Hello,

We service gap-frame presses in small stamping shops and build our own add-on equipment in our workshop. Customers keep asking for a machine that loads blanks, unloads pressed parts and carries them off on a belt. We want to build 30 a year, at no more than EUR 35,000 each. The control cabinet and fence are ours.

The work is oiled steel blanks, 1.5 mm thick, 500 to 700 mm long and 300 to 420 mm wide, up to 3 kg each. They come in stacks up to 200 mm high and 370 kg. We need 8 parts a minute with a press stroke of 1 s, and parts placed within 1 mm. The next stack must be loadable while the press runs, with at most 40 s lost at the change.

The press is 1,330 mm wide. Its throat is 620 mm deep, open from 650 to 1,480 mm above the floor, with 900 mm clear between the side frames. You may drill the frames' faces at the back of the throat. The die is 820 by 420 mm, centred 160 mm behind the press front, with its top at 908 mm; on some presses it is up to 20 mm higher. The ram is 720 by 440 mm on the same centre, and its underside rises to 1,382 mm. Parts leave at 900 mm, the height of our customers' tables.

The line may take 5.5 m along the press row and stand out 1 m in front of the press. Without press and cabinet it must stay under 1,000 kg, the load of our truck. Shops give us 380 V three-phase, 2.4 kW, and air at 0.5 MPa.

If somebody hits the emergency stop, or power or air fails, nothing may fall or drift. Our fitters work with hand tools, so wearing parts must come from ordinary dealers.

Regards,
Head of Workshop

**Design reasoning**

**What 7.5 seconds allows**

Eight parts a minute is 7.5 s each, and the press takes 1 s of it. I place the stack 1,610 mm left of the die and the drop point 1,340 mm right of it. I assume 2 m/s, 6.75 m/s², 80 mm lifts at 300 mm/s and 0.2 s for each grip or release.

One gripper doing everything needs about 5.1 s of travel, 2.1 s of lifting, 0.8 s of gripping and the stroke: 9 s. It loses. Two grippers tied together, one feeding while the other clears, need 2.8 + 1.6 + 0.6 + 1.0 = 6.0 s. A six-axis robot with a double gripper might also keep pace, but I expect it to take too much of EUR 35,000. So there is one servo axis for both arms, and air cylinders wherever two end positions suffice.

The carriages stand 1,340 mm apart, so the transfer stops twice to pick. They clamp in T-slots and can be reset to 1,610 mm to pick both at once, with longer lines in the bar.

**Getting past the ram**

The ram's back is 380 mm behind the press front. The link bar's front is at 462, which leaves 82 mm. During the stroke both grippers wait at mid travel, 60 mm outside the ram and only 10 mm outside the die. Two park switches on the beam, each facing a flag on its carriage, must prove this before the clutch is released.

The beam is 4,440 mm long and bolts to the press frames at ±612 mm. It is a welded S235 channel, open to the front, with size 25 rails above and below. An open channel twists easily, so a 50 x 100 x 5 tube runs behind it on each side of the drive. The outermost carriage hangs 1,058 mm beyond its bracket and applies about 50 N m. With J = 4A²t/u = 1.3 million mm⁴, the twist is 0.0005 rad, or 0.2 mm at the cups.

For the varying dies, slots and two jack screws set the beam from 5 mm lower to 25 mm higher.

**Moving 60 kg**

A toothed belt would need pulleys at the beam's ends and would stretch over metres. A motor riding on the carriages would add mass and drag its power cable along. I fix the motor and move the rack: a module 2, 80-tooth pinion reaches through the web to a rack on the link bar. The rack is 2,117 mm long; full travel with both absorber strokes is 2,080 mm, so the pinion never leaves it.

The 1.5 kW servo gives 4.8 N m x 10 x 0.9 / 0.08 m = 540 N. Moving parts are about 60 kg, and the rotor counts as 20 kg more: 540 / 80 = 6.75 m/s², as assumed. At 2 m/s that mass holds 160 J. Peak thrust of 1,600 N over a 40 mm absorber stroke adds 64 J, and the absorbers take 250 J. The amplifier must cap the speed at 2 m/s, and the cap be tested: at the servo's 3,000 rpm the bar would reach 2.5 m/s and bring about 320 J.

Carriages, slides and arms are aluminium 6061 to hold that mass down. The link bar is a 6063 extrusion with T-slots and cable grooves. Thirty bars are 64 m a year, and a die should cost less than milling those grooves along each one. Only its front and rack seat are milled.

**Lifting over the stack guides**

The sheet fanners stand 76 mm above the die's top and the guide pins 66.5 mm, so the lift is 80 mm, which leaves 4 mm under the raised cups. A guided cylinder alone would carry the gripper's overhang on its own rods. I use two size 15 rails and four blocks per arm: 9.4 kg at 259 mm is 24 N m, about 150 N a block at rest. The 50 mm cylinder pulls up with 0.5 MPa x 1,762 mm² = 880 N against 92 N of weight, far more than the load needs. Its shoulder screw floats, so the rod takes no side load.

Four 50 mm cups hold each part. At 0.6 bar they pull about 470 N together. For blanks under 350 mm wide, the cup holders are turned inward. For the shortest they also slide in, as the cups' outer edges stand just 500 mm apart.

**Feeding without stopping**

A second stack has to wait beside the first. In line with the beam, the shuttle's inner place would run into the press, so it moves front to back. Its two plates stand on 660 mm centres and reach 828 mm in front of the press. The price is that the waiting stack is at the front one time and at the rear the next, so loaders need both sides.

Two full stacks and the table are about 800 kg. Reaching 0.2 m/s in 0.2 s takes 800 N; the 63 mm cylinder gives 1,400 N on its weaker side. A spring brake grips the rod when air is lost.

Each stack is raised through a hole in the table by a Tr40 x 7 screw. It hangs from a bearing at its top, so the load pulls it straight. The 0.55 kW motor and 10:1 worm reducer give about 31 N m, or 9 kN at 33% screw efficiency, against 3.9 kN. A thread rising 7 mm in 115 mm of mean circumference holds itself above a friction of about 0.06, and the motor has a brake as well.

At a change the pusher falls 290 mm in 18 s, the table moves in 3.5 s and the new stack rises in 6 s: 28 s.

The stack rods pass 1 mm under the guide pins, so that no 1.5 mm blank slips out between them. Peel-off shims under the top frame set that gap.

**Taking parts away**

At 1,788 mm between drums the belt has room for two of the longest parts. The 0.2 kW gear motor gives 30 N m, 670 N at the drum. It has a spring-applied brake, as the belt would otherwise run on for a moment after a stop. Tapered drum ends centre the belt, and jack screws tension it.

**Building thirty a year**

Thirty sets don't pay for casting patterns. Frames are sawn tube, laser-cut plate and folded sheet in S235, welded and painted. Thin walls on a tube frame also serve the 1,000 kg limit. Rail seats are ground after welding, since welding pulls them out of line. Blocks with fitted bores are milled. Rails, cylinders, bearings, chain and reducers are dealer sizes. So are the pusher's columns and bushes: each column is a plain 30 x 400 mm shaft with tapped ends, in two polymer bushes 30 mm long. Columns turned with a spigot would be spares that only a machine shop could make.

Each of the three units ends in one keyed socket. A cable chain behind the beam feeds the left carriage, and lines go on through the link bar to the right one.

On site the beam, with its drive, passes through the throat from the side, sits on its jacks and is bolted up. Blocks, link bar, carriages and grippers follow. The servo hangs 59 mm above the press bed, which just lets its 55 mm shaft be drawn out downward; with the beam set 5 mm lower it would not. The lifter's motor and reducer come out through the rear wall, once the table is off and the stack lift has been raised out of the reducer.

**Check against the email**

- Pace: 6.0 s calculated against 7.5 s; to be tested.
- Payload: 3 kg met, with 30 N of weight against 470 N of pull, and 60 N sideways at peak thrust against 4 x 75 N on oiled sheet. At 1.5 mm, a 700 x 420 blank would weigh 3.5 kg, so the two largest dimensions can't come together.
- Blank sizes: met, by resetting rods, pins, fanners and cups; the slots span 500 to 700 mm by 300 to 420 mm.
- Stack: 200 mm met, between rods 222 mm tall; 370 kg met, as 3.9 kN against the lift's 9 kN. Change: 28 s calculated, to be tested. Loading while the press runs: missed as yet. The waiting stack lies clear of the grippers, but opening a gate stops the line, so loading needs guarded openings of its own, with gates that vent only the shuttle and its brake, and screens towards beam, grippers and rising stack. At the rear, the widest stack goes down only 20 mm behind the beam, and the screen takes part of that. Openings, gates and screens are to be worked out with your fence, and then tested.
- Placing within 1 mm: to be tested; the gear mesh alone has 0.2 mm of play.
- Die height: met, as the beam rises 25 mm for the 20 mm needed, but the lifter must be packed up alike. On the highest die, parts drop 20 mm further to the belt.
- Belt height: 900 mm, met.
- Space: 4.87 m of 5.5 m and 0.83 m of 1 m, met. The ram passes the link bar with 82 mm to spare, met. Raised, it clears the lift cylinders' screws by 105 mm, or 85 mm on the highest die, met.
- Mass: estimated at 850 to 890 kg; to be weighed.
- Supply: air at 0.5 MPa is met. Motor ratings add up to 2.25 kW before losses, too much at once for 2.4 kW. So the controller runs the stack lift only while the transfer stands; raising the stack by one blank takes 0.1 s of the 1 s stroke. That leaves 1.5 + 0.2 = 1.7 kW before losses, to be measured.
- Nothing falls: screw, brakes and check valves are there for it; to be tested with your safety circuit. Missed for the sheets in the grippers, as cups keep their vacuum only for a while. Each gripper needs a permanent magnet that holds without air or power, switched on clear of stack and die; its pull and weight are to be worked out, and the absorbers checked again with it. During the lifts over stack and die the cups hold alone; how long is to be tested. A magnet can keep a sheet that the vacuum switch no longer feels, so the clutch is released only while the sheet sensors too show both grippers empty.
- Dealer spares: met for the shorter rails, bearings, columns, bushes, pneumatics and drives. Missed for the rack, pinion, lift screw and nut, which are made in the shop. They must become catalogue parts: module 2 gear and rack (two lengths joined, as the usual 2 m is shorter than the travel), Tr40 x 7 screw and nut, with seats to suit. The 4,440 mm beam rails exceed the usual 4 m, and must become two joined lengths of 2,220 mm.
- EUR 35,000: not costed; dealers' prices and workshop hours must be added up before release. The single servo axis, air cylinders and welded stock serve it.

**Still to do**

None of these changes is in the model that follows.

1. Add magnets, loading gates and screens; release waits for their tests.
2. Fit the dealers' rack, pinion, lift screw and nut, and the joined beam rails; release waits for this too.

design.py (build123d, millimetres) builds the pieces and their assembly, and ends with product, the parts list, where each made piece names the folder of its shop programs. Its other words: bodies: what moves as one, the first standing still; joins: how the copies of a body hold; joints: a tree, each at 0 in the pose drawn; stops: copies that meet at the end of a range; couples: gears, screws, belts and cables; cables: drawn only; order: each copy with the way it comes from, and how far; show: about six seconds of the product at work; stands: false if it is held, hung or bolted down; mounted: what a wall, door or bench holds; carries: the load of its use; yearly: how many are made in a year; spec: the ratings, loads, sizes and flows of such a product; drives: what moves each axis; tools: tool points with their payload; unit: two parts of one bought reducer or screw. Part 1 of 5:

FILE: design.py
"""Two-arm press-tending transfer manipulator, with its two-station blank lifter and belt conveyor."""

import math

from build123d import *


UP, DOWN, RIGHT, LEFT, BACK, FRONT = (0, 0, 1), (0, 0, -1), (1, 0, 0), (-1, 0, 0), (0, 1, 0), (0, -1, 0)
SIDES = (-1, 1)
STANDING = (Align.CENTER, Align.CENTER, Align.MIN)
HANGING = (Align.CENTER, Align.CENTER, Align.MAX)


def at(x=0, y=0, z=0, axis=UP, x_dir=None):
    """A place whose z points along axis. A hole or screw there runs against the axis."""
    return Location(Plane((x, y, z), x_dir or (BACK if axis[0] else RIGHT), axis))


def corners(dx, dy):
    return [(sx * dx / 2, sy * dy / 2) for sx in SIDES for sy in SIDES]


def on_circle(d, start=45):
    return [(d / 2 * math.cos(math.radians(start + a)), d / 2 * math.sin(math.radians(start + a))) for a in range(0, 360, 90)]


def each(outer, inner):
    return [a * b for a in outer for b in inner]


def on_face(points, z, axis=UP):
    return [at(x, y, z, axis) for x, y in points]


# ---------------------------------------------------------------- Standard parts
PITCH = {4: 0.7, 5: 0.8, 6: 1, 8: 1.25, 10: 1.5, 12: 1.75, 16: 2}
CLEARANCE = {4: 4.5, 5: 5.5, 6: 6.6, 8: 9, 10: 11, 12: 13.5, 16: 17.5}
COUNTERBORE = {6: (11, 7), 8: (15, 8), 10: (18, 11), 12: (20, 12.5)}
SOCKET_HEAD = {4: (7, 3), 5: (8.5, 4), 6: (10, 5), 8: (13, 6), 10: (16, 8), 12: (18, 10)}
WELD_NUT = {4: (9, 3.5), 5: (10, 4)}  # DIN 929
ACROSS_FLATS = {8: 13, 10: 16, 12: 18, 16: 24, 20: 30, 25: 30}
HEX_HEAD = {8: 5.3, 10: 6.4, 16: 10}
LEAD_IN = 0.5
TUBE_CORNER = 1.5  # outside radius of hollow sections, in walls
SHAFT_D, KEY_W, KEY_H, KEY_SEAT, KEYWAY_TO = 25, 8, 7, 8.5, 15.8  # DIN 6885 on a 25 shaft
LONG_KEY, SHORT_KEY = 40, 25
RAIL_W, RAIL_H, RAIL_PITCH, RAIL_SINK = 23, 22, 60, 9  # HGR25 profile rail
BLOCK_L, BLOCK_W, BLOCK_H, BLOCK_BOLTS = 84, 48, 40, corners(35, 35)  # HGH25CA block
LIFT_RAIL_W, LIFT_RAIL_H, LIFT_RAIL_SINK = 15, 15, 5.3  # HGR15 profile rail
LIFT_BLOCK_L, LIFT_BLOCK_W, LIFT_BLOCK_H, LIFT_BLOCK_BOLTS = 61.4, 34, 28, corners(26, 26)  # HGH15CA block
DOWEL_D, SHORT_DOWEL, LONG_DOWEL = 8, 16, 24  # ISO 2338 m6, in holes reamed H7
WEDGE_WASHER_D, WEDGE_WASHER_T = 30.7, 3.4  # DIN 25201 wedge-locking pair for M16
SENSOR_D, SENSOR_PITCH, SENSOR_L, SENSOR_GAP = 12, 1, 62, 2  # M12 x 1 barrel; its thread sets the gap
BUFFER_D, BUFFER_L = 20, 25
ABSORBER_D, ABSORBER_PITCH, ABSORBER_L, ABSORBER_BODY, ABSORBER_STROKE, ABSORBER_NUT_T = 25, 1.5, 150, 100, 40, 8
BOX_L, BOX_W, BOX_H, BOX_WALL, LID_T = 185, 120, 72, 3, 8
BOX_BOLTS = [(-70, 0), (70, 0)]  # terminal box and socket alike
LID_BOLTS = corners(BOX_L - 16, BOX_W - 16)
GLANDS = [at(x, BOX_W / 2, 36, BACK) for x in range(-48, 49, 24)]
STRIP_BOLTS, STRIP_Z = [(-58, 0), (58, 0)], 12
SOCKET_L, SOCKET_FLANGE, ENTRY_D = 156, 6, 10
EARTH_X, LUG_L, LUG_T = -120, 16, 1  # earth point beside each socket, on bare metal
SOCKET_HOLES = BOX_BOLTS + [(EARTH_X, 0)]
VALVE_L, VALVE_W, VALVE_T, VALVE_BOLTS = 90, 32, 18, [(-15, 0), (15, 0)]

# ---------------------------------------------------------------- Cell and press
WORK_Y = 160  # stack, grippers, die and ram are centred on this line
BLANK_L, BLANK_W = (500, 700), (300, 420)  # least and largest blank
PRESS_W, PRESS_D, PRESS_H, PRESS_GAP, PRESS_GRAMS = 1330, 1900, 2600, 900, 9000000
PRESS_BED_Z, THROAT_Y, THROAT_Z, THROAT_R, CROWN_Z, CROWN_STEP = 650, 620, 1480, 80, 2200, 140
BOLSTER_W, BOLSTER_D, BOLSTER_Y, BOLSTER_Z, BOLSTER_SLOTS = 920, 610, 215, 800, 180
DIE_W, DIE_D, DIE_Z = 820, 420, 908
RAM_W, RAM_D, RAM_Z, RAM_SLOTS = 720, 440, 1382, 135  # its whole stroke passes in front of beam and link bar

# ---------------------------------------------------------------- Beam
BEAM_L, BEAM_Z, BEAM_BACK_Y, RAIL_Y = 4440, 1105, 540, 502
SEAT_STOCK = 0.5  # is ground off each rail seat and bracket after welding and straightening
WEB_H, WEB_T, FLANGE_W, FLANGE_T = 201, 10, 60, 15 - SEAT_STOCK
RAIL_PINS, RAIL_PIN_PROUD = [((k + 0.5) * 8 * RAIL_PITCH, (RAIL_W + DOWEL_D) / 2) for k in range(-5, 5)], 4
RAIL_SEAT = WEB_H / 2 + FLANGE_T
STIFFENER_W, STIFFENER_H, STIFFENER_WALL, STIFFENER_Z, DRIVE_BAY = 50, 100, 5, 1075, 260
CAP_T = 3  # closes the end of a tube
STIFFENER_L = (BEAM_L - DRIVE_BAY) / 2 - CAP_T
STIFFENER_Y = BEAM_BACK_Y + STIFFENER_W / 2
BEAM_BOX_X = 950  # beside the press
BRACKET_X, BRACKET_W, BRACKET_H, BRACKET_Z = 612, 100, 290, 1052
BEAM_TRIM, BEAM_SET = 15, 10  # the beam stands so far below the middle of its slots: it can be set 5 lower or 25 higher
BRACKET_T, BRACKET_BOLTS = THROAT_Y - BEAM_BACK_Y - STIFFENER_W, corners(50, 226)
HATCH_W, HATCH_H, HATCH_R = 88, 66, 16  # a socket reaches the upper press bolts through the web
PAD_X, PAD_L, PAD_W, PAD_T = 508, 60, 40, 10
PAD_Z = STIFFENER_Z - STIFFENER_H / 2 - PAD_T
SHELF_L, SHELF_W, SHELF_T, SHELF_BOLT_X, BEAM_JACK_REACH, BEAM_JACK_L = 90, 60, 30, 30, 45, 80
WINDOW_W, WINDOW_H = 124, 32  # for the pinion
STOP_X, STOP_RISE, STOP_L, STOP_W, STOP_BORE, STOP_SETBACK = 60, 45, 40, 35, 26, 70
LIMIT_X, BEAM_SENSOR_GAP = 100, 1  # each limit switch is made while it sees the rack
PARK_X, PARK_RISE, PARK_FLAG_D = 67.5, 82, 16  # with the carriages clamped at the stations' pitch, the flags go in their inner holes
TRAY_L, TRAY_W, TRAY_H, TRAY_T, TRAY_Z = 1300, 50, 25, 2, 1131
CHAIN_END_X, CHAIN_END_H, CHAIN_END_BOLTS = -98, 22, [(8, -9), (8, 9)]
CHAIN_RUN, CHAIN_BEND_R = 600, 38  # each run at mid travel; they reach to the end of the absorbers' stroke at either carriage pitch

# ---------------------------------------------------------------- Transfer drive
MODULE, PINION_TEETH, PRESSURE_ANGLE, BACKLASH, GEAR_W = 2, 80, 20, 0.1, 24
PINION_R = MODULE * PINION_TEETH / 2
PINION_L, PINION_HUB_D, PINION_HUB_L, WASHER_D, WASHER_T = 54, 50, 18, 40, 5
RACK_H, RACK_GAPS = 24, 337
RACK_L = RACK_GAPS * math.pi * MODULE
RACK_BOLTS = [(x, 9) for x in range(-1000, 1001, 250)]
MOUNT_W, MOUNT_T, MOUNT_EAR, MOUNT_NOSE_W, MOUNT_FRONT, MOUNT_REAR, MOUNT_R = 250, 20, 24, 130, 59, 90, 8.5
MOUNT_BORE, MOUNT_PILOT, SHIM_T = 56, 5, 1
PINION_Y = BEAM_BACK_Y + SHIM_T + MOUNT_FRONT
RACK_TIP_Y = PINION_Y - PINION_R + MODULE
REDUCER_SPIGOT, REDUCER_BOLTS, REDUCER_L, REDUCER_SHOULDER, REDUCER_TIP = 80, on_circle(100), 135, 5, 55  # PLE120 output
SERVO_FLANGE, SERVO_SPIGOT, SERVO_BOLTS, SERVO_SHAFT_D, MOTOR_FLANGE_T = 130, 110, on_circle(145), 22, 12  # 130 servo flange
MOUNT_Z = BEAM_Z - GEAR_W / 2 - PINION_HUB_L - REDUCER_SHOULDER  # the servo can be drawn out above the press's bed
MOUNT_BOLT_X, MOUNT_DOWEL_X = (-113, -83, 83, 113), (-98, 98)
MOUNT_BOLTS = [at(x, MOUNT_EAR - MOUNT_FRONT, MOUNT_T / 2, BACK) for x in MOUNT_BOLT_X]
COVER_W, COVER_H, COVER_D, COVER_T, COVER_BOLT_X, COVER_BOLT_DROP = 176, 78, 136, 2, (-40, 40), 72

# ---------------------------------------------------------------- Link bar and carriages
CARRIAGE_PITCH, CARRIAGE_W, CARRIAGE_T = 1340, 260, 15
CARRIAGE_CAP_D, CARRIAGE_CAP_T, CARRIAGE_BLOCK_X, CAP_BOLT_X = 66, 18, 85, (-120, -45, 45, 120)
CAP_RISE = RAIL_SEAT + BLOCK_H + CARRIAGE_CAP_T / 2
CARRIAGE_H = 2 * CAP_RISE + CARRIAGE_CAP_T
BAR_L, BAR_H, BAR_D, BAR_WALL, BAR_SLOT_RISE, BAR_SLOT = 2120, 100, 30, 3, 30, (8.5, 4, 17, 14)
RACK_SEAT, LEDGE_W, LEDGE_T, BAR_STOCK = 36, 17, 6, 2  # front and rack seat are milled straight and parallel
BAR_DUCT_Y, BAR_DUCT_W, BAR_DUCT_H, BAR_CORE = 22, 10, 29, 18  # cable grooves and core
BAR_CAP_T, BAR_CAP_D, TONGUE_Z, BAR_CAP_BOLTS = 12, 58, (-22, 6, 56), [(22, -15), (22, 15), (28, 0)]
STRIP_L, STRIP_W, STRIP_T, BAR_BOLT_X = 240, 16, 8, 105
CARRIAGE_Y = RACK_TIP_Y - RACK_H - RACK_SEAT
TRANSFER_TRAVEL = BAR_L / 2 - STOP_X  # the absorbers' stroke lies beyond it
BEAM_SENSOR_AT = [(s * x, z) for x, z in ((LIMIT_X, 0), (CARRIAGE_PITCH / 2 + PARK_X, PARK_RISE)) for s in SIDES]
CAP_BLOCK_BOLTS = [(s * CARRIAGE_BLOCK_X + x, RAIL_Y - CARRIAGE_Y + y) for s in SIDES for x, y in BLOCK_BOLTS]
CAP_BOLTS = [(x, s * CAP_RISE) for s in SIDES for x in CAP_BOLT_X]
BAR_BOLTS = corners(2 * BAR_BOLT_X, 2 * BAR_SLOT_RISE)
VALVE_X, VALVE_RISE = 102, 90  # on the carriage's front, on its outer side
MAST_W, MAST_H, MAST_D, MAST_T, MAST_BOLT_X = 64, 46, 62, 4, (-118, -78)
MAST_Z = BEAM_Z + CARRIAGE_H / 2 - MAST_H

# ---------------------------------------------------------------- Arm lifts
SLIDE_W, SLIDE_H, SLIDE_D, SLIDE_T, SLIDE_SKIM, SLIDE_Z = 148, 150, 100, 12, 0.5, 1103
SLIDE_Y = CARRIAGE_Y - CARRIAGE_T - LIFT_BLOCK_H
NOTCH_W, NOTCH_R, PISTON_REACH, PISTON_HOLE, YOKE_REACH, YOKE_BOLTS = 72, 8.5, 17, 14, 64, corners(30, 40)
PISTON_SEAT_D, PISTON_FLOAT = 22, 0.5  # a bare spot face under its head gives the shoulder screw its end play
LIFT_RAIL_L, LIFT_GUIDE_X, LIFT_RAIL_RISE, LIFT_BLOCK_PITCH = 240, 55, 33, 80
LIFT_W, LIFT_H, LIFT_BORE, LIFT_STROKE, LIFT_ROD_D, LIFT_ROD_OUT, LIFT_BOLTS = 66, 125, 50, 80, 16, 8, corners(46.5, 46.5)  # ISO 21287
LIFT_Y, LIFT_Z = SLIDE_Y - PISTON_REACH, SLIDE_Z + SLIDE_T + PISTON_FLOAT + LIFT_ROD_OUT
LIFT_SHELF_D, LIFT_SHELF_T, LIFT_SHELF_BOLT_X = 80, 20, 10

# ---------------------------------------------------------------- Gripper
ARM_W, ARM_H, ARM_WALL, ARM_NOSE, ARM_TAIL = 60, 25, 4, 80, 35
ARM_REACH = SLIDE_Y - YOKE_REACH - WORK_Y
ARM_Z = SLIDE_Z - ARM_H / 2
BRIDGE_W, BRIDGE_D, BRIDGE_T, BRIDGE_R, ARM_BOLTS = 270, 120, 10, 10, corners(30, 80)
PROFILE, PROFILE_SLOT = 20, (6.2, 1.8, 11, 6.6)  # 20 series T-slot: mouth, lip, width, depth
SIDE_BAR_L, SIDE_BAR_X, CROSS_BAR_L, CROSS_BAR_Y = 520, 115, 500, 120  # at mid travel both grippers wait, empty, beside the die
BRIDGE_BOLTS = corners(2 * SIDE_BAR_X + PROFILE, 90)
BRIDGE_Z = ARM_Z - ARM_H / 2 - BRIDGE_T
HOLDER_W, HOLDER_L, HOLDER_H, HOLDER_FLOOR, HOLDER_STEP, HOLDER_REACH = 30, 55, 25, 10, 20.2, 30
HOLDER_Z = BRIDGE_Z - 2 * PROFILE - HOLDER_FLOOR
CUP_X, CUP_D, CUP_H, CUP_GIVE, STEM_L = 225, 50, 20, 6, 56
STEM_GIVE, HOLDER_RECESS = 20, (23, 10)  # stems and sheet sensor spring back so far, the cup's neck into its holder
SHEET_SENSOR_PRESS = 3  # a gripped blank pushes the sensor's head back so far
CUP_Z = DIE_Z + LIFT_STROKE  # lowered, the lips are pressed in by the thickness of the part on the die
STACK_TOP_Z = DIE_Z + 4
MANIFOLD_BOLTS, MANIFOLD_T = [(-40, 0), (40, 0)], 18

# ---------------------------------------------------------------- Lifter cabinet
LIFTER_X, CABINET_W, CABINET_L, SIDE_WALL_T, END_WALL_T = -1610, 840, 1740, 2, 3
DECK_W, DECK_L, DECK_T, DECK_Z = 890, 1800, 8, 510
FOOT_W, FOOT_T, FOOT_X, ANCHOR_Y = 170, 10, 355, 885
WALL_H = DECK_Z - DECK_T - FOOT_T
TUBE, TUBE_WALL, DOOR_POST_WALL, DOOR_POST_Y = 40, 2.5, 5, 210  # frame
POST_X = CABINET_W / 2 - SIDE_WALL_T - TUBE / 2
FRAME_L, FRAME_GAP = CABINET_L - 2 * END_WALL_T, 2 * POST_X - TUBE
POST_Y = (-(FRAME_L - TUBE) / 2, -DOOR_POST_Y, DOOR_POST_Y, (FRAME_L - TUBE) / 2)
DOOR_W, DOOR_H, DOOR_RISE, DOORWAY_W, DOORWAY_H = 450, 380, 24, 380, 340
DOOR_BOLTS = corners(2 * DOOR_POST_Y, 300)
BUTTON_AT, BUTTON_HOLE = (0, 170), 22.5
AIR_SET_AT, AIR_SET_BOLTS = (-308, 164), [(-23, 28), (23, 28)]
GROMMET_HOLE = 32
DECK_HOLE_AT, KEY_HOLE = (-190, -320), 16
RISER_W, RISER_H, RISER_WALL, RISER_X, SHUTTLE_RAIL_L = 50, 80, 8, 330, 1680
PORTAL_POSTS, POST_CAP_T = corners(830, 680), 10
TOP_W, TOP_L, TOP_T, TOP_Z, TOP_OPEN_W, TOP_OPEN_L = 870, 720, 10, 890, 760, 560
TOP_SHIM_T = 2  # peeled at assembly to set the gap between rods and pins
PORTAL_H = TOP_Z - TOP_T - TOP_SHIM_T - POST_CAP_T - DECK_Z
DECK_BOX_AT = (-190, -490)
DECK_SOCKET = at(416, 640, 0, UP, FRONT)  # in line with the portal posts, where the table passes beside its plug
DECK_VALVE_AT, DUMP_VALVE_AT, DUMP_BOLTS, DUMP_FOOT_T = (20, -500), (-20, -230), [(-58, -17), (58, 17)], 6

# ---------------------------------------------------------------- Shuttle table and stack guides
STATION_PITCH, TABLE_W, TABLE_T, TABLE_SEAM, TABLE_HOLE, TABLE_R = 660, 750, 20, 4, 190, 5
TABLE_L = STATION_PITCH - TABLE_SEAM
TABLE_Z = DECK_Z + RISER_H - SEAT_STOCK + BLOCK_H
TABLE_BLOCKS = corners(2 * RISER_X, 260)
TABLE_BOLTS = [(bx + x, by + y) for bx, by in TABLE_BLOCKS for x, y in BLOCK_BOLTS]
ROD_D, ROD_L, ROD_TAPER, ROD_THREAD_L = 16, 222, (2, 8), 16
ROD_FOOT_X, ROD_FOOT_W, ROD_FOOT_T, ROD_WASHER_D, ROD_WASHER_T = 32, 30, 6, 24, 2
END_RODS, SIDE_RODS = corners(394, 412), [(-298, 0), (298, 0)]
ROD_X, ROD_Y = ([(size + ROD_D) / 2 for size in sizes] for sizes in (BLANK_L, BLANK_W))  # rods, pins and fanners can all be set between these
ROD_SLOTS = [[(x, math.copysign(v, y)) for v in ROD_Y] for x, y in END_RODS] + [[(math.copysign(v, x), 0) for v in ROD_X] for x, _ in SIDE_RODS]
LINK_X, LINK_W, LINK_L, LINK_T, LINK_BOLTS = 260, 40, 100, 8, [(0, -30), (0, 30)]
SHUTTLE_X, SHUTTLE_RISE, SHUTTLE_Y, SHUTTLE_L, ROD_LOCK_L, SHUTTLE_BOLTS = 168, 50, -590, 871, 90, corners(56.5, 56.5)  # ISO 15552, bore 63
SHUTTLE_SPIGOT, SHUTTLE_SHOULDER, SHUTTLE_THREAD_L = 45, SHUTTLE_L + 37, 32
SHUTTLE_ROD_L, SHUTTLE_REEDS = TABLE_L / 2 - SHUTTLE_Y, (48, 48 + STATION_PITCH)
CYL_FOOT_W, CYL_FOOT_H, CYL_FOOT_D, CYL_FOOT_T, CYL_FOOT_BOLTS = 104, 90, 45, 5, [(-35, 30), (35, 30)]
DRIVE_PLATE_T, DRIVE_BOLT_X = 12, (-35, 100, 168)
DRIVE_PLATE = [(-70, 0), (60, 0), (138, -95), (198, -95), (198, 20), (0, 20), (0, 32), (-70, 32)]
PIN_L, PIN_TAPER, PIN_GAP = 102, (4, 12), 1  # the rods pass closer under the pins than a blank is thick
PIN_Z = TABLE_Z + TABLE_T + ROD_L + PIN_GAP
FINGER_W, FINGER_NECK, FINGER_T, FINGER_TAIL, CLAMP_BOLTS = 30, 13, 10, 12, (9, 24)  # two screws, so far from the top frame's opening
FANNERS, FANNER_W, FANNER_H, FANNER_BOLTS, FANNER_BRACKET_T = corners(510, 450), 50, 88, [(0, -14), (0, 14)], 6
LEVEL_X, LEVEL_Y, LEVEL_W, LEVEL_L, LEVEL_H, LEVEL_T, LEVEL_REACH = 385, 50, 50, 45, 60, 4, 23
LEVEL_BOLTS, OVER_HEIGHT, REFLECTOR = [(-16, 30), (16, 30)], 24, (40, 46, 4)

# ---------------------------------------------------------------- Stack lift
STACK_TRAVEL, OVERRUN = 300, 5
SCREW_D, SCREW_LEAD, THREAD_DEPTH, THREAD_FLAT, THREAD_ANGLE = 40, 7, 4, 2.4, 30  # ISO 2904 Tr40 x 7
NUT_BORE = SCREW_D - SCREW_LEAD
GUIDE_W, GUIDE_T, GUIDE_R, GUIDE_BORE, GUIDE_BOLTS, GUIDE_BUFFERS = 210, 60, 12, 44, corners(184, 184), [(-72, 0), (72, 0)]
COLUMNS, COLUMN_D, BUSH_D, BUSH_L, BUSH_PLAY, BUSH_GRIP = corners(86, 86), 30, 34, 30, 0.15, 0.05  # pressing in leaves about 0.1 of the play
COLUMN_SEAT, COLUMN_SEAT_PLAY, COLUMN_THREAD_L = 5, 0.02, 25
THRUST_D, THRUST_T, THRUST_GRIP = 52, 20.6, 0.02  # 3205 double-row angular contact bearing in an N7 seat
RETAINER_D, RETAINER_T, RETAINER_BOLTS = 83, 6, on_circle(68, 0)
CROSSHEAD_W, CROSSHEAD_T, CROSSHEAD_R, DECK_OPENING = 140, 20, 20, 168
CROSSHEAD_Z = DECK_Z - STACK_TRAVEL - OVERRUN - CROSSHEAD_T
NUT_D, NUT_FLANGE_D, NUT_FLANGE_T, NUT_SPIGOT, NUT_TAIL, NUT_BOLTS = 60, 92, 15, 19, 12, on_circle(76, 0)
PUSHER_D, PUSHER_T, PUSHER_RECESS = 170, 20, (42, 14)
PUSHER_Z = DECK_Z + GUIDE_T + BUFFER_L + OVERRUN
COLUMN_L = PUSHER_Z - CROSSHEAD_Z - CROSSHEAD_T
BASE_W, BASE_L, BASE_T = 170, 640, 10
WORM_OFFSET, WORM_RISE, WORM_H, WORM_FACE, WORM_FOOT_T = 63, 72, 126, 100, 12  # size 063 worm reducer
WORM_BOLTS = corners(230, 124)
LIFT_MOTOR_BOLTS, LIFT_MOTOR_SHAFT_D = corners(126, 126), 19
SCREW_Z, SCREW_JOURNAL, SCREW_THREAD_L, SCREW_NECK_D, SCREW_TIP_L, SCREW_KEY_AT = 80, 68, 367, 31, 24, 30
SCREW_SEAT = DECK_Z + GUIDE_T - THRUST_T - SCREW_Z
SCREW_L = SCREW_SEAT + THRUST_T + SCREW_TIP_L
SENSOR_POST_X, SENSOR_POST_Z, SENSOR_POST_W, SENSOR_POST_T = -100, 150, 60, 12
FLAG_X, FLAG_W, FLAG_T, FLAG_BOLTS = (-80, -50), 40, 12, [(-60, -10), (-60, 10)]
LIMIT_Z = (CROSSHEAD_Z - FLAG_T, CROSSHEAD_Z + STACK_TRAVEL)

# ---------------------------------------------------------------- Conveyor
CONVEYOR_Y = 90  # its tail passes in front of the carriages; the largest part lands wholly on the belt
BELT_Z, BELT_W, BELT_T, TAIL_X, HEAD_X = 900, 610, 3, 800, 2588
DRUM_D, DRUM_WALL, DRUM_L, DISC_T, DISC_INSET = 89, 4, 620, 8, 6
DRUM_CROWN, DRUM_TAPER_L = 0.5, 150  # both ends of each drum taper, so that the belt centres itself
DRUM_Z = BELT_Z - BELT_T - DRUM_D / 2
LEG, LEG_WALL, LEG_X, LEG_Y, LEG_Z, LEG_L = 60, 3, (1290, 2110), 385, 118, 689
SOLE_W, SOLE_T, SOLE_TOE, SOLE_REACH = 76, 16, 36, 50
TIE_W, TIE_H, TIE_Z, MOTOR_TIE_Z = 50, 70, (440, 753), 380
BED_W, SIDE_RAIL_X, SIDE_RAIL_H, SIDE_RAIL_LIP, SIDE_RAIL_T = 670, (865, 2645), 89, 22, 3
BED_X, BED_T, BEARER_X = (860, 2530), 2, (1180, 1560, 1940, 2320)
ANGLE_W, ANGLE_D, ANGLE_T, ANGLE_L, ANGLE_GAUGE = 40, 20, 4, 102, 24
ANGLE_Z = TIE_Z[1] + TIE_H / 2
NUT_PLATE_L, NUT_PLATE_W, NUT_PLATE_T, NUT_PLATE_BOLTS = 70, 25, 8, (-20, 20)
TAIL_PLATE_T, TAIL_NOSE, TAIL_EAR, TAIL_EAR_H, TAIL_PLATE_L, TAKE_UP_X, TAKE_UP_SLOT = 8, 53, 35, 100, 200, 135, 80
JACK_X, JACK_W, JACK_L, JACK_RISE, JACK_SCREW_L = 1025, 20, 30, 8, 60
ROLLER_D, ROLLER_RISE = 38, 68
NIP_GUARD_D, NIP_GUARD_H, NIP_GUARD_WING, NIP_GUARD_BOLT_Z = 74, 92, (14, 82), (20, 70)
FLANGE_UNIT_BOLTS, FLANGE_UNIT_T, FLANGE_UNIT_L = [(-37.5, 0), (37.5, 0)], 8, 30  # UFL005 flange bearing
TAIL_SHAFT_L, HEAD_SHAFT_L, HEAD_SHAFT_END = 750, 766, 399
CHAIN_PITCH, ROLLER_CHAIN_D, SPROCKET_TEETH, CHAIN_SPAN, SPROCKET_Y, SPROCKET_L, SPROCKET_T = 12.7, 8.51, 18, 34, 368, 28, 7.2  # ISO 606 08B-1
SPROCKET_R = CHAIN_PITCH / 2 / math.sin(math.pi / SPROCKET_TEETH)
CHAIN_CENTRES = CHAIN_SPAN * CHAIN_PITCH
MOTOR_BASE_W, MOTOR_BASE_D, MOTOR_BASE_T, MOTOR_BASE_Y, MOTOR_SLOT = 300, 38, 5, -202, 30
MOTOR_BASE_L, MOTOR_BASE_Z = TIE_Z[1] - MOTOR_TIE_Z + TIE_H - 10, (TIE_Z[1] + MOTOR_TIE_Z) / 2
BASE_SOCKET_AT = (0, 40)
GEAR_MOTOR_RISE, GEAR_MOTOR_Y, GEAR_MOTOR_FOOT_T = 90, -350, 12
GEAR_MOTOR_FEET = [(y, z) for y in (-88, 88) for z in (-25, -105)]
MOTOR_X = LEG_X[1] + TIE_W / 2 + MOTOR_BASE_D + GEAR_MOTOR_RISE
CHAIN_ANGLE = math.degrees(math.acos((HEAD_X - MOTOR_X) / CHAIN_CENTRES))
MOTOR_Z = DRUM_Z - CHAIN_CENTRES * math.sin(math.radians(CHAIN_ANGLE))
GUARD_R, GUARD_HEAD_R, GUARD_D, GUARD_T, GUARD_GAP = 88, 66, 77, 2, 1
GUARD_TAPER = math.degrees(math.asin((GUARD_R - GUARD_HEAD_R) / CHAIN_CENTRES))
GUARD_BACK, GUARD_SHAFT_HOLE, GUARD_POST_D, GUARD_POSTS = 27, 54, 12, [(130, 0), (300, 0)]
STAY_W, STAY_T, STAY_BOLT, LUG_BOLT = 14, 5, (2185, 824), (2465, 868)
GUARD_FOOT_L, GUARD_FOOT_W, GUARD_FOOT_BOLTS = 121, 60, [(-113, -20), (-113, 20)]
STAY_ANGLE = CHAIN_ANGLE - GUARD_TAPER - 90


# ================================================================ Features
def drill(places, d, depth):
    with Locations(*places):
        Cylinder(d / 2, depth, align=HANGING, mode=Mode.SUBTRACT)


def clear(places, size, depth):
    drill(places, CLEARANCE[size], depth)


def counterbore(places, size, depth):
    clear(places, size, depth)
    drill(places, *COUNTERBORE[size])


def tap_blind(places, size, depth):
    """A blind thread, with its tap drill three pitches deeper."""
    core, deep = round(size - PITCH[size], 1), depth + 3 * PITCH[size]
    drill(places, size, depth)
    drill(places, core, deep)
    with Locations(*[p * Pos(0, 0, -deep) for p in places]):
        Cone(0, core / 2, 0.3 * core, align=HANGING, mode=Mode.SUBTRACT)


def seat(places, d, depth):
    """A fitted bore with a lead-in."""
    drill(places, d, depth)
    with Locations(*places):
        Cone(d / 2, d / 2 + LEAD_IN, LEAD_IN, align=HANGING, mode=Mode.SUBTRACT)


def boss(places, d, height):
    with Locations(*places):
        Cylinder(d / 2, height, align=STANDING)


def cable_entry(places, d, height):
    """A plug or gland that grips its cable."""
    boss(places, d, height)
    drill([p * Pos(0, 0, height) for p in places], ENTRY_D, height)


def block(x, y, z, mode=Mode.ADD):
    """A block between two values on each axis."""
    with Locations((sum(x) / 2, sum(y) / 2, sum(z) / 2)):
        Box(abs(x[1] - x[0]), abs(y[1] - y[0]), abs(z[1] - z[0]), mode=mode)


def about(size, centre=0):
    return centre - size / 2, centre + size / 2


def rectangle(w, h, r=0, centre=(0, 0)):
    with BuildSketch() as sketch:
        with Locations(centre):
            RectangleRounded(w, h, r) if r else Rectangle(w, h)
    return sketch.sketch


def outline(points, r=0):
    with BuildSketch() as sketch:
        with BuildLine():
            Polyline(*points, close=True)
        make_face()
        if r:
            fillet(sketch.vertices(), r)
    return sketch.sketch


def slot(start, end, width):
    with BuildSketch() as sketch:
        with Locations((Vector(start) + Vector(end)) / 2):
            SlotCenterToCenter(math.dist(start, end), width, rotation=math.degrees(math.atan2(end[1] - start[1], end[0] - start[0])))
    return sketch.sketch


def hexagon(across):
    with BuildSketch() as sketch:
        RegularPolygon(across / 2, 6, major_radius=False)
    return sketch.sketch


def hollow_section(w, h, wall):
    with BuildSketch() as sketch:
        RectangleRounded(w, h, TUBE_CORNER * wall)
        RectangleRounded(w - 2 * wall, h - 2 * wall, (TUBE_CORNER - 1) * wall, mode=Mode.SUBTRACT)
    return sketch.sketch


def t_slot(mouth, lip, width, depth):
    """Its mouth lies on the origin and it sinks toward -y."""
    half = [(mouth / 2, 0), (mouth / 2, -lip), (width / 2, -lip), (width / 2, -depth)]
    return outline([(-x, y) for x, y in half] + half[::-1])


def angle_section(foot, upright, t):
    return outline([(0, 0), (foot, 0), (foot, t), (t, t), (t, upright), (0, upright)])


def folded_angle(foot, upright, t):
    """Sheet bent once on a radius of one thickness, its heel on the origin."""
    with BuildSketch() as sketch:
        add(angle_section(foot, upright, t))
        fillet(sketch.vertices().sort_by_distance((t, t))[0], t)
        fillet(sketch.vertices().sort_by_distance((0, 0))[0], 2 * t)
    return sketch.sketch


def folded_channel(width, lip, t):
    """Sheet bent twice on a radius of one thickness, its back on the x axis."""
    with BuildSketch() as sketch:
        add(rectangle(width, 2 * lip, 2 * t, (0, lip)))
        add(rectangle(width - 2 * t, 2 * (lip - t), t, (0, lip)), mode=Mode.SUBTRACT)
        add(rectangle(width, lip, 0, (0, lip / 2)), mode=Mode.INTERSECT)
    return sketch.sketch


def turned(profile, mode=Mode.ADD):
    """Revolves (radius, z) corners about z."""
    revolve(Plane.XZ * outline(profile), Axis.Z, mode=mode)


def round_profile(d, length, bore=0, edge=LEAD_IN):
    outside = [(d / 2 - edge, 0), (d / 2, edge), (d / 2, length - edge), (d / 2 - edge, length)]
    if not bore:
        return outside + [(0, length), (0, 0)]
    return outside + [(bore / 2 + edge, length), (bore / 2, length - edge), (bore / 2, edge), (bore / 2 + edge, 0)]


def key_seat(z, length):
    extrude(Plane.YZ.offset(KEY_SEAT) * slot((0, z - (length - KEY_W) / 2), (0, z + (length - KEY_W) / 2), KEY_W), KEY_H, mode=Mode.SUBTRACT)


def keyway(z):
    block((0, KEYWAY_TO), about(KEY_W), z, Mode.SUBTRACT)


def rail_holes(length):
    return [((k + 0.5) * RAIL_PITCH - length / 2, 0) for k in range(length // RAIL_PITCH)]


def shifted(points, by):
    return [(x + by[0], y + by[1]) for x, y in points]


def tube(w, h, wall, length):
    with BuildPart() as part:
        extrude(hollow_section(w, h, wall), length)
    return part.part


def plate(w, h, t, r=0):
    with BuildPart() as part:
        extrude(rectangle(w, h, r), t)
    return part.part


# ================================================================ Beam
def make_beam_web():
    mount_rise = MOUNT_Z + MOUNT_T / 2 - BEAM_Z
    with BuildPart() as web:
        with BuildSketch():
            Rectangle(BEAM_L, WEB_H)
            RectangleRounded(WINDOW_W, WINDOW_H, WEB_T / 2, mode=Mode.SUBTRACT)
            with Locations(*[(s * BRACKET_X, BRACKET_Z + BRACKET_BOLTS[-1][1] - BEAM_Z) for s in SIDES]):
                RectangleRounded(HATCH_W, HATCH_H, HATCH_R, mode=Mode.SUBTRACT)
        extrude(amount=WEB_T)
        drill([at(x, mount_rise, WEB_T) for x in MOUNT_BOLT_X], 10, WEB_T)
        drill([at(x, mount_rise, WEB_T) for x in MOUNT_DOWEL_X], DOWEL_D, WEB_T)
        drill(on_face(BEAM_SENSOR_AT, WEB_T), SENSOR_D, WEB_T)
    return web.part


def make_beam_flange():
    """The welded beam is stress-relieved and straightened within 0.3; both seats are then ground parallel within 0.03, and stay bare."""
    with BuildPart() as flange:
        extrude(rectangle(BEAM_L, FLANGE_W, centre=(0, BEAM_BACK_Y - FLANGE_W / 2 - RAIL_Y)), FLANGE_T)
        drill(on_face(rail_holes(BEAM_L), FLANGE_T), 6, FLANGE_T)
        drill(on_face(RAIL_PINS, FLANGE_T), DOWEL_D, FLANGE_T)  # a row of pins, reamed in line, is the rail's reference edge
    return flange.part


def make_beam_stiffener():
    with BuildPart() as stiffener:
        extrude(Plane.YZ * hollow_section(STIFFENER_W, STIFFENER_H, STIFFENER_WALL), STIFFENER_L)
        drill([at(BEAM_BOX_X - DRIVE_BAY / 2 + x, STIFFENER_W / 2, 0, BACK) for x, _ in SOCKET_HOLES], 5, STIFFENER_WALL)
    return stiffener.part


def make_stiffener_cap():
    return plate(STIFFENER_W - STIFFENER_WALL, STIFFENER_H - STIFFENER_WALL, CAP_T, STIFFENER_WALL)


def make_beam_pad():
    return plate(PAD_L, PAD_W, PAD_T)


BRACKET_SLOTS = [((x, y - BEAM_TRIM), (x, y + BEAM_TRIM)) for x, y in BRACKET_BOLTS]


def make_bracket_plate():
    """Welded to the beam and ground with the rail seats; its bare face is bolted to the press above and below the stiffener."""
    with BuildPart() as bracket:
        with BuildSketch():
            Rectangle(BRACKET_W, BRACKET_H)
            for start, end in BRACKET_SLOTS:
                add(slot(start, end, CLEARANCE[16]), mode=Mode.SUBTRACT)
        extrude(amount=BRACKET_T)
    return bracket.part


SHELF_BOLTS = [at(s * SHELF_BOLT_X, -SHELF_W, SHELF_T / 2, FRONT) for s in SIDES]
BEAM_JACK = at(0, -BEAM_JACK_REACH, 0, DOWN)


def make_bracket_shelf():
    """Its jack screw carries and levels the beam."""
    with BuildPart() as shelf:
        extrude(rectangle(SHELF_L, SHELF_W, centre=(0, -SHELF_W / 2)), SHELF_T)
        clear(SHELF_BOLTS, 12, SHELF_W)
        drill([BEAM_JACK], 16, SHELF_T)
    return shelf.part


def make_chain_tray():
    with BuildPart() as tray:
        extrude(Plane.YZ.offset(TRAY_W) * folded_channel(TRAY_W, TRAY_H, TRAY_T), -TRAY_L)
        clear(on_face(CHAIN_END_BOLTS, TRAY_T), 4, TRAY_T)
    return tray.part


def make_stop_block():
    with BuildPart() as stop:
        extrude(rectangle(STOP_W, STOP_W), STOP_L)
        drill([at(z=STOP_L)], STOP_BORE, STOP_L)
    return stop.part


# ================================================================ Transfer drive
def make_drive_mount():
    ear_y = MOUNT_EAR - MOUNT_FRONT
    half = [(MOUNT_W / 2, -MOUNT_FRONT), (MOUNT_W / 2, ear_y), (MOUNT_NOSE_W / 2, ear_y), (MOUNT_NOSE_W / 2, MOUNT_REAR)]
    with BuildPart() as mount:
        with BuildSketch() as plan:
            add(outline(half + [(-x, y) for x, y in half[::-1]]))
            fillet(plan.vertices().filter_by(lambda v: abs(v.X) < MOUNT_W / 2 - 1), MOUNT_R)
        extrude(amount=MOUNT_T)
        seat([at(0, 0, 0, DOWN)], REDUCER_SPIGOT, MOUNT_PILOT)
        drill([at(z=MOUNT_T)], MOUNT_BORE, MOUNT_T)
        counterbore(on_face(REDUCER_BOLTS, MOUNT_T), 10, MOUNT_T)
        clear(MOUNT_BOLTS, 10, MOUNT_EAR)
        drill([at(x, ear_y, MOUNT_T / 2, BACK) for x in MOUNT_DOWEL_X], DOWEL_D, MOUNT_EAR)
        tap_blind([at(x, MOUNT_REAR, MOUNT_T / 2, BACK) for x in COVER_BOLT_X], 5, 12)
    return mount.part


def make_mesh_shim():
    """Slides out downward once the mount's screws are loosened; a thicker or thinner one sets the backlash."""
    with BuildPart() as shim:
        with BuildSketch():
            Rectangle(MOUNT_W, MOUNT_T)
            for x in MOUNT_BOLT_X + MOUNT_DOWEL_X:
                add(slot((x, 0), (x, -MOUNT_T), CLEARANCE[10]), mode=Mode.SUBTRACT)
        extrude(amount=SHIM_T)
    return shim.part


PINION_PROFILE = [
    *round_profile(PINION_HUB_D, PINION_L, SHAFT_D)[:2], (PINION_HUB_D / 2, PINION_HUB_L), (PINION_R + MODULE, PINION_HUB_L),
    (PINION_R + MODULE, PINION_HUB_L + GEAR_W), (PINION_HUB_D / 2, PINION_HUB_L + GEAR_W), *round_profile(PINION_HUB_D, PINION_L, SHAFT_D)[2:]]


def flank_point(r, side):
    """A point of the involute beside the tooth gap that lies on +x."""
    alpha = math.radians(PRESSURE_ANGLE)
    roll = math.acos(PINION_R * math.cos(alpha) / r)
    half = (math.pi * MODULE / 2 + BACKLASH) / (2 * PINION_R) + (math.tan(roll) - roll) - (math.tan(alpha) - alpha)
    return r * math.cos(half), side * r * math.sin(half)


def make_pinion():
    radii = (PINION_R - 1.25 * MODULE, PINION_R, PINION_R + 1.25 * MODULE)
    with BuildPart() as pinion:
        turned(PINION_PROFILE)
        with BuildSketch(mode=Mode.PRIVATE) as gap:
            with BuildLine():
                for side in SIDES:
                    ThreePointArc(*[flank_point(r, side) for r in radii])
                for r in radii[::2]:
                    Line(flank_point(r, -1), flank_point(r, 1))
            make_face()
        with BuildSketch():
            with PolarLocations(0, PINION_TEETH, 180 / PINION_TEETH):
                add(gap.sketch)
        extrude(amount=PINION_L, dir=UP, mode=Mode.SUBTRACT)
        keyway((0, PINION_L))
    return pinion.part


WASHER_PROFILE = round_profile(WASHER_D, WASHER_T)


def make_pinion_washer():
    with BuildPart() as washer:
        turned(WASHER_PROFILE)
        clear([at(z=WASHER_T)], 10, WASHER_T)
    return washer.part


def make_pinion_cover():
    with BuildPart() as cover:
        extrude(Plane.YZ * folded_angle(COVER_D, COVER_H, COVER_T), COVER_W / 2, both=True)
        clear([at(x, 0, COVER_BOLT_DROP, FRONT) for x in COVER_BOLT_X], 5, COVER_T)
    return cover.part


def make_rack():
    """Straightened after cutting, and clamped to its milled seat while the screws are tightened."""
    slope, half = math.tan(math.radians(PRESSURE_ANGLE)), (math.pi * MODULE / 2 + BACKLASH) / 2
    root, tip, root_y = half - 1.25 * MODULE * slope, half + MODULE * slope, RACK_H - 2.25 * MODULE
    gap = [(-tip, RACK_H), (-root, root_y), (root, root_y), (tip, RACK_H)]
    teeth = [p for k in range(RACK_GAPS) for p in shifted(gap, ((k + 0.5) * math.pi * MODULE - RACK_L / 2, 0))]
    side = Face(Wire.make_polygon([(RACK_L / 2, RACK_H), (RACK_L / 2, 0), (-RACK_L / 2, 0), (-RACK_L / 2, RACK_H), *teeth]))
    with BuildPart() as rack:
        extrude(side, GEAR_W / 2, both=True)
        tap_blind(on_face(RACK_BOLTS, -GEAR_W / 2, DOWN), 6, 12)
    return rack.part


# ================================================================ Link bar and carriages
def link_bar_section(stock=0):
    """As it is extruded, stock stands on its front and on the rack's seat."""
    mouth, lip, width, depth = BAR_SLOT
    groove = t_slot(mouth, lip + stock, width, depth + stock)
    with BuildSketch() as section:
        add(rectangle(BAR_D + stock, BAR_H, 0, ((BAR_D - stock) / 2, 0)))
        fillet(section.vertices().group_by(Axis.X)[-1], 1.5)
        add(rectangle(RACK_SEAT + stock, GEAR_W, 0, ((RACK_SEAT + stock) / 2, 0)))
        add(rectangle(RACK_SEAT + LEDGE_W, LEDGE_T, 0, ((RACK_SEAT + LEDGE_W) / 2, -(GEAR_W + LEDGE_T) / 2)))
        add(rectangle(BAR_CORE, BAR_CORE, 2, (BAR_WALL + BAR_CORE / 2, 0)), mode=Mode.SUBTRACT)
        for s in SIDES:
            add(rectangle(BAR_DUCT_W, 2 * BAR_DUCT_H, 2, (BAR_DUCT_Y, s * BAR_H / 2)), mode=Mode.SUBTRACT)
            with Locations((-stock, s * BAR_SLOT_RISE)):
                add(groove, rotation=90, mode=Mode.SUBTRACT)
    return section.sketch


def make_link_bar():
    with BuildPart() as bar:
        extrude(Plane.YZ * link_bar_section(), BAR_L / 2, both=True)
        clear(on_face(shifted(RACK_BOLTS, (0, RACK_SEAT)), -GEAR_W / 2), 6, LEDGE_T)
        tap_blind([at(s * BAR_L / 2, y, z, (s, 0, 0)) for s in SIDES for y, z in BAR_CAP_BOLTS], 6, 18)
    return bar.part


def make_bar_cap():
    """Its tongue strikes one shock absorber and passes the other."""
    root, low, high = TONGUE_Z
    with BuildPart() as cap:
        extrude(outline([(0, -BAR_H / 2), (BAR_D, -BAR_H / 2), (BAR_D, root), (BAR_CAP_D, low), (BAR_CAP_D, high), (0, BAR_H / 2)], 3), BAR_CAP_T)
        clear(on_face(BAR_CAP_BOLTS, BAR_CAP_T), 6, BAR_CAP_T)
    return cap.part


def make_nut_strip():
    with BuildPart() as strip:
        extrude(rectangle(STRIP_L, STRIP_W), STRIP_T)
        drill([at(s * BAR_BOLT_X, 0, STRIP_T) for s in SIDES], 8, STRIP_T)
    return strip.part


LIFT_RAILS = [at(s * LIFT_GUIDE_X, LIFT_RAIL_RISE, CARRIAGE_T, UP, BACK) for s in SIDES]
VALVE_SEATS = [at(s * VALVE_X, VALVE_RISE, CARRIAGE_T, UP, BACK) for s in SIDES]
PARK_BOLTS = [at(s * PARK_X, PARK_RISE, CARRIAGE_T) for s in SIDES]


def make_carriage_plate():
    """Drilled for a valve and a park flag on both sides, so that it serves left and right."""
    shelf_rise = LIFT_Z + LIFT_H + LIFT_SHELF_T / 2 - BEAM_Z
    with BuildPart() as carriage:
        extrude(rectangle(CARRIAGE_W, CARRIAGE_H, 3), CARRIAGE_T)
        counterbore(on_face(CAP_BOLTS, CARRIAGE_T) + PARK_BOLTS, 6, CARRIAGE_T)
        counterbore(on_face(BAR_BOLTS, CARRIAGE_T), 8, CARRIAGE_T)
        drill([at(s * LIFT_SHELF_BOLT_X, shelf_rise, CARRIAGE_T) for s in SIDES], 8, CARRIAGE_T)
        drill(each(LIFT_RAILS, on_face(rail_holes(LIFT_RAIL_L), 0)) + each(VALVE_SEATS, on_face(VALVE_BOLTS, 0)), 4, CARRIAGE_T)
    return carriage.part


def make_park_flag():
    """Stands before its switch only while both grippers are clear of the die."""
    with BuildPart() as flag:
        boss([at()], PARK_FLAG_D, RACK_TIP_Y - CARRIAGE_Y)
        tap_blind([at(0, 0, 0, DOWN)], 6, 14)
    return flag.part


def make_carriage_cap():
    with BuildPart() as cap:
        extrude(rectangle(CARRIAGE_W, CARRIAGE_CAP_D, centre=(0, CARRIAGE_CAP_D / 2)), CARRIAGE_CAP_T / 2, both=True)
        clear(on_face(CAP_BLOCK_BOLTS, CARRIAGE_CAP_T / 2), 6, CARRIAGE_CAP_T)
        tap_blind([at(x, 0, 0, FRONT) for x in CAP_BOLT_X] + [at(x, CARRIAGE_CAP_D, 0, BACK) for x in MAST_BOLT_X], 6, 14)
    return cap.part


MAST_BOLTS = [at(x - CHAIN_END_X, MAST_T, MAST_H - CARRIAGE_CAP_T / 2, BACK) for x in MAST_BOLT_X]


def make_chain_mast():
    with BuildPart() as mast:
        extrude(Plane.YZ * folded_angle(MAST_D, MAST_H, MAST_T), MAST_W / 2, both=True)
        clear(MAST_BOLTS, 6, MAST_T)
        drill(on_face(shifted(CHAIN_END_BOLTS, (0, STIFFENER_Y - CARRIAGE_Y - CARRIAGE_CAP_D)), MAST_T), 4, MAST_T)
    return mast.part


# ================================================================ Arm lifts
SLIDE_BOLTS = [at(s * LIFT_GUIDE_X + x, SLIDE_T - SLIDE_SKIM, BEAM_Z + LIFT_RAIL_RISE - SLIDE_Z + k * LIFT_BLOCK_PITCH + z, BACK)
               for s in SIDES for k in range(2) for x, z in LIFT_BLOCK_BOLTS]


def make_lift_slide():
    """A piece of angle on four guide blocks, which take the arm's moments; the piston only pulls it up and down."""
    with BuildPart() as slide:
        extrude(Plane.YZ * Pos(-SLIDE_SKIM, 0) * angle_section(SLIDE_D, SLIDE_H, SLIDE_T), SLIDE_W / 2, both=True)
        block(about(SLIDE_W), (-SLIDE_SKIM, 0), (0, SLIDE_H), Mode.SUBTRACT)
        extrude(Plane.XZ * rectangle(NOTCH_W, SLIDE_H, NOTCH_R, (0, SLIDE_T + SLIDE_H / 2)), -SLIDE_T, mode=Mode.SUBTRACT)
        clear(SLIDE_BOLTS, 4, SLIDE_T)
        drill([at(0, PISTON_REACH, SLIDE_T)], PISTON_HOLE, SLIDE_T)
        drill([at(0, PISTON_REACH, 0, DOWN)], PISTON_SEAT_D, PISTON_FLOAT)
        drill(on_face(shifted(YOKE_BOLTS, (0, YOKE_REACH)), SLIDE_T), 8, SLIDE_T)
    return slide.part


LIFT_SHELF_BACK = LIFT_BLOCK_H + PISTON_REACH
LIFT_SHELF_BOLTS = [at(s * LIFT_SHELF_BOLT_X, LIFT_SHELF_BACK - LIFT_SHELF_D, LIFT_SHELF_T / 2, FRONT) for s in SIDES]


def make_lift_shelf():
    """The lift cylinder hangs under it."""
    with BuildPart() as shelf:
        block(about(LIFT_W), (LIFT_SHELF_BACK - LIFT_SHELF_D, LIFT_SHELF_BACK), (0, LIFT_SHELF_T))
        clear(on_face(LIFT_BOLTS, LIFT_SHELF_T), 8, LIFT_SHELF_T)
        clear(LIFT_SHELF_BOLTS, 8, LIFT_SHELF_D)
    return shelf.part


# ================================================================ Gripper
ARM_ROOT_BOLTS = on_face(shifted(YOKE_BOLTS, (0, ARM_REACH)), ARM_H / 2 - ARM_WALL, DOWN)
ARM_TIP_BOLTS = on_face(ARM_BOLTS, ARM_WALL - ARM_H / 2)

def make_arm():
    """Its screws bear on one wall, and are reached through the other."""
    with BuildPart() as arm:
        extrude(Plane.XZ.offset(ARM_NOSE) * hollow_section(ARM_W, ARM_H, ARM_WALL), -(ARM_NOSE + ARM_REACH + ARM_TAIL))
        for bolts, size in ((ARM_ROOT_BOLTS, 8), (ARM_TIP_BOLTS, 6)):
            clear(bolts, size, ARM_WALL)
            drill([p * Pos(0, 0, ARM_H - ARM_WALL) for p in bolts], COUNTERBORE[size][0], ARM_WALL)
    return arm.part


def make_bridge():
    with BuildPart() as bridge:
        extrude(rectangle(BRIDGE_W, BRIDGE_D, BRIDGE_R), BRIDGE_T)
        drill(on_face(ARM_BOLTS, BRIDGE_T), 6, BRIDGE_T)
        drill(on_face(MANIFOLD_BOLTS, BRIDGE_T), 4, BRIDGE_T)
        clear(on_face(BRIDGE_BOLTS, BRIDGE_T), 5, BRIDGE_T)
    return bridge.part


def slotted_section(cells):
    groove = t_slot(*PROFILE_SLOT)
    with BuildSketch() as section:
        RectangleRounded(cells * PROFILE, PROFILE, 1.5)
        with GridLocations(PROFILE, 0, cells, 1):
            with Locations(Pos(0, PROFILE / 2), Pos(0, -PROFILE / 2) * Rot(0, 0, 180)):
                add(groove, mode=Mode.SUBTRACT)
    return section.sketch


SIDE_BAR_BOLTS = [at(0, s * CROSS_BAR_Y, PROFILE / 2) for s in SIDES]


def make_side_bar():
    with BuildPart() as bar:
        extrude(Plane.XZ * slotted_section(2), SIDE_BAR_L / 2, both=True)
        clear(SIDE_BAR_BOLTS, 5, PROFILE)
    return bar.part


def make_cross_bar():
    with BuildPart() as bar:
        extrude(Plane.YZ * slotted_section(1), CROSS_BAR_L / 2, both=True)
    return bar.part


def make_cup_holder():
    """Its step lies against the cross bar and keeps it square."""
    with BuildPart() as holder:
        extrude(rectangle(HOLDER_W, HOLDER_L, 3, (0, (HOLDER_L - PROFILE) / 2)), HOLDER_H)
        block(about(HOLDER_W), about(HOLDER_STEP), (HOLDER_FLOOR, HOLDER_H), Mode.SUBTRACT)
        clear([at(z=HOLDER_FLOOR)], 5, HOLDER_FLOOR)
        drill([at(0, HOLDER_REACH, HOLDER_H)], SENSOR_D, HOLDER_H)
        drill([at(0, HOLDER_REACH, 0, DOWN)], *HOLDER_RECESS)
    return holder.part


# ================================================================ Lifter cabinet
def make_foot_plate():
    with BuildPart() as foot:
        extrude(rectangle(FOOT_W, DECK_L, 3), FOOT_T)
        clear([at(0, s * ANCHOR_Y, FOOT_T) for s in SIDES], 10, FOOT_T)
    return foot.part


def make_cabinet_post():
    return tube(TUBE, TUBE, TUBE_WALL, WALL_H - TUBE)


def make_door_post():
    with BuildPart() as post:
        extrude(hollow_section(TUBE, TUBE, DOOR_POST_WALL), WALL_H - TUBE)
        drill([at(TUBE / 2, 0, WALL_H / 2 + DOOR_RISE + z, RIGHT) for _, z in DOOR_BOLTS[:2]], 5, DOOR_POST_WALL)
    return post.part


def make_long_rail():
    return tube(TUBE, TUBE, TUBE_WALL, FRAME_L)


def make_cross_rail():
    return tube(TUBE, TUBE, TUBE_WALL, FRAME_GAP)


def make_side_wall():
    with BuildPart() as wall:
        extrude(rectangle(FRAME_L, WALL_H), SIDE_WALL_T)
        extrude(rectangle(DOORWAY_W, DOORWAY_H, 10, (0, DOOR_RISE)), SIDE_WALL_T, mode=Mode.SUBTRACT)
        clear(on_face(shifted(DOOR_BOLTS, (0, DOOR_RISE)), SIDE_WALL_T), 6, SIDE_WALL_T)
    return wall.part


REAR_WALL_BOLTS = [(math.copysign(POST_X, x), z + DOOR_RISE) for x, z in DOOR_BOLTS]


def make_rear_wall():
    """Screwed on: the lift's motor and reducer pass through here as one unit."""
    with BuildPart() as wall:
        extrude(rectangle(CABINET_W, WALL_H - 2 * END_WALL_T), END_WALL_T)
        clear(on_face(REAR_WALL_BOLTS, END_WALL_T), 5, END_WALL_T)
    return wall.part


def make_front_wall():
    with BuildPart() as wall:
        extrude(rectangle(CABINET_W, WALL_H), END_WALL_T)
        drill([at(*BUTTON_AT, END_WALL_T)], BUTTON_HOLE, END_WALL_T)
        drill([at(*AIR_SET_AT, END_WALL_T)], BUTTON_HOLE, END_WALL_T)  # for the air outlet
        clear(on_face(shifted(AIR_SET_BOLTS, AIR_SET_AT), END_WALL_T), 5, END_WALL_T)
    return wall.part


def make_door():
    with BuildPart() as door:
        extrude(rectangle(DOOR_W, DOOR_H, 8), SIDE_WALL_T)
        clear(on_face(DOOR_BOLTS, SIDE_WALL_T), 5, SIDE_WALL_T)
    return door.part


CYLINDER_FEET = [at(SHUTTLE_X, SHUTTLE_Y, 0, UP, LEFT), at(SHUTTLE_X, SHUTTLE_Y + SHUTTLE_L, 0)]


def make_deck():
    with BuildPart() as deck:
        with BuildSketch():
            RectangleRounded(DECK_W, DECK_L, 3)
            RectangleRounded(DECK_OPENING, DECK_OPENING, CROSSHEAD_R, mode=Mode.SUBTRACT)
        extrude(amount=DECK_T)
        drill([at(*DECK_HOLE_AT, DECK_T)], GROMMET_HOLE, DECK_T)
        drill(on_face(GUIDE_BOLTS, DECK_T) + [foot * p for foot in CYLINDER_FEET for p in on_face(CYL_FOOT_BOLTS, DECK_T)], 8, DECK_T)
        drill(on_face(WORM_BOLTS, DECK_T), KEY_HOLE, DECK_T)  # a straight key reaches the reducer's screws
        drill(on_face(shifted(BOX_BOLTS, DECK_BOX_AT) + shifted(DUMP_BOLTS, DUMP_VALVE_AT), DECK_T) + each([DECK_SOCKET], on_face(SOCKET_HOLES, DECK_T)), 5, DECK_T)
        drill(on_face(shifted(VALVE_BOLTS, DECK_VALVE_AT), DECK_T), 4, DECK_T)
    return deck.part


def make_base_plate():
    with BuildPart() as base:
        extrude(rectangle(BASE_L, BASE_W, 3), BASE_T)
        drill(on_face(WORM_BOLTS, BASE_T), 8, BASE_T)
    return base.part


LIMIT_HOLES = [at(-SENSOR_POST_T / 2, 0, z - SENSOR_POST_Z, LEFT) for z in LIMIT_Z]


def make_sensor_post():
    with BuildPart() as post:
        extrude(rectangle(SENSOR_POST_T, SENSOR_POST_W), DECK_Z - DECK_T - SENSOR_POST_Z)
        drill(LIMIT_HOLES, SENSOR_D, SENSOR_POST_T)
    return post.part


def make_riser():
    """Both seats are ground in one plane on the welded cabinet, and stay bare. One rail is set to a straightedge, the other by the table."""
    with BuildPart() as riser:
        extrude(Plane.YZ * hollow_section(RISER_W, RISER_H, RISER_WALL), SHUTTLE_RAIL_L / 2, both=True)
        block(about(SHUTTLE_RAIL_L), about(RISER_W), (RISER_H / 2 - SEAT_STOCK, RISER_H / 2), Mode.SUBTRACT)
        drill(on_face(rail_holes(SHUTTLE_RAIL_L), RISER_H / 2), 6, RISER_WALL)
    return riser.part


def make_riser_cap():
    return plate(RISER_W - RISER_WALL, RISER_H - RISER_WALL, CAP_T, RISER_WALL)


def make_portal_post():
    return tube(TUBE, TUBE, TUBE_WALL, PORTAL_H)


def make_post_cap():
    with BuildPart() as cap:
        extrude(rectangle(TUBE, TUBE, TUBE_CORNER * TUBE_WALL), POST_CAP_T)
        drill([at(z=POST_CAP_T)], 8, POST_CAP_T)
    return cap.part


def outward(x, y):
    """A place beside the stack, its x pointing away from it."""
    return at(x, y, 0, UP, (0, math.copysign(1, y), 0) if y else (math.copysign(1, x), 0, 0))


GUIDE_PLACES = [outward(x, y) for x, y in END_RODS + SIDE_RODS]
FANNER_PLACES = [outward(x, y) for x, y in FANNERS]
LEVEL_PLACES = [at(s * LEVEL_X, LEVEL_Y, 0, UP, (0, -s, 0)) for s in SIDES]
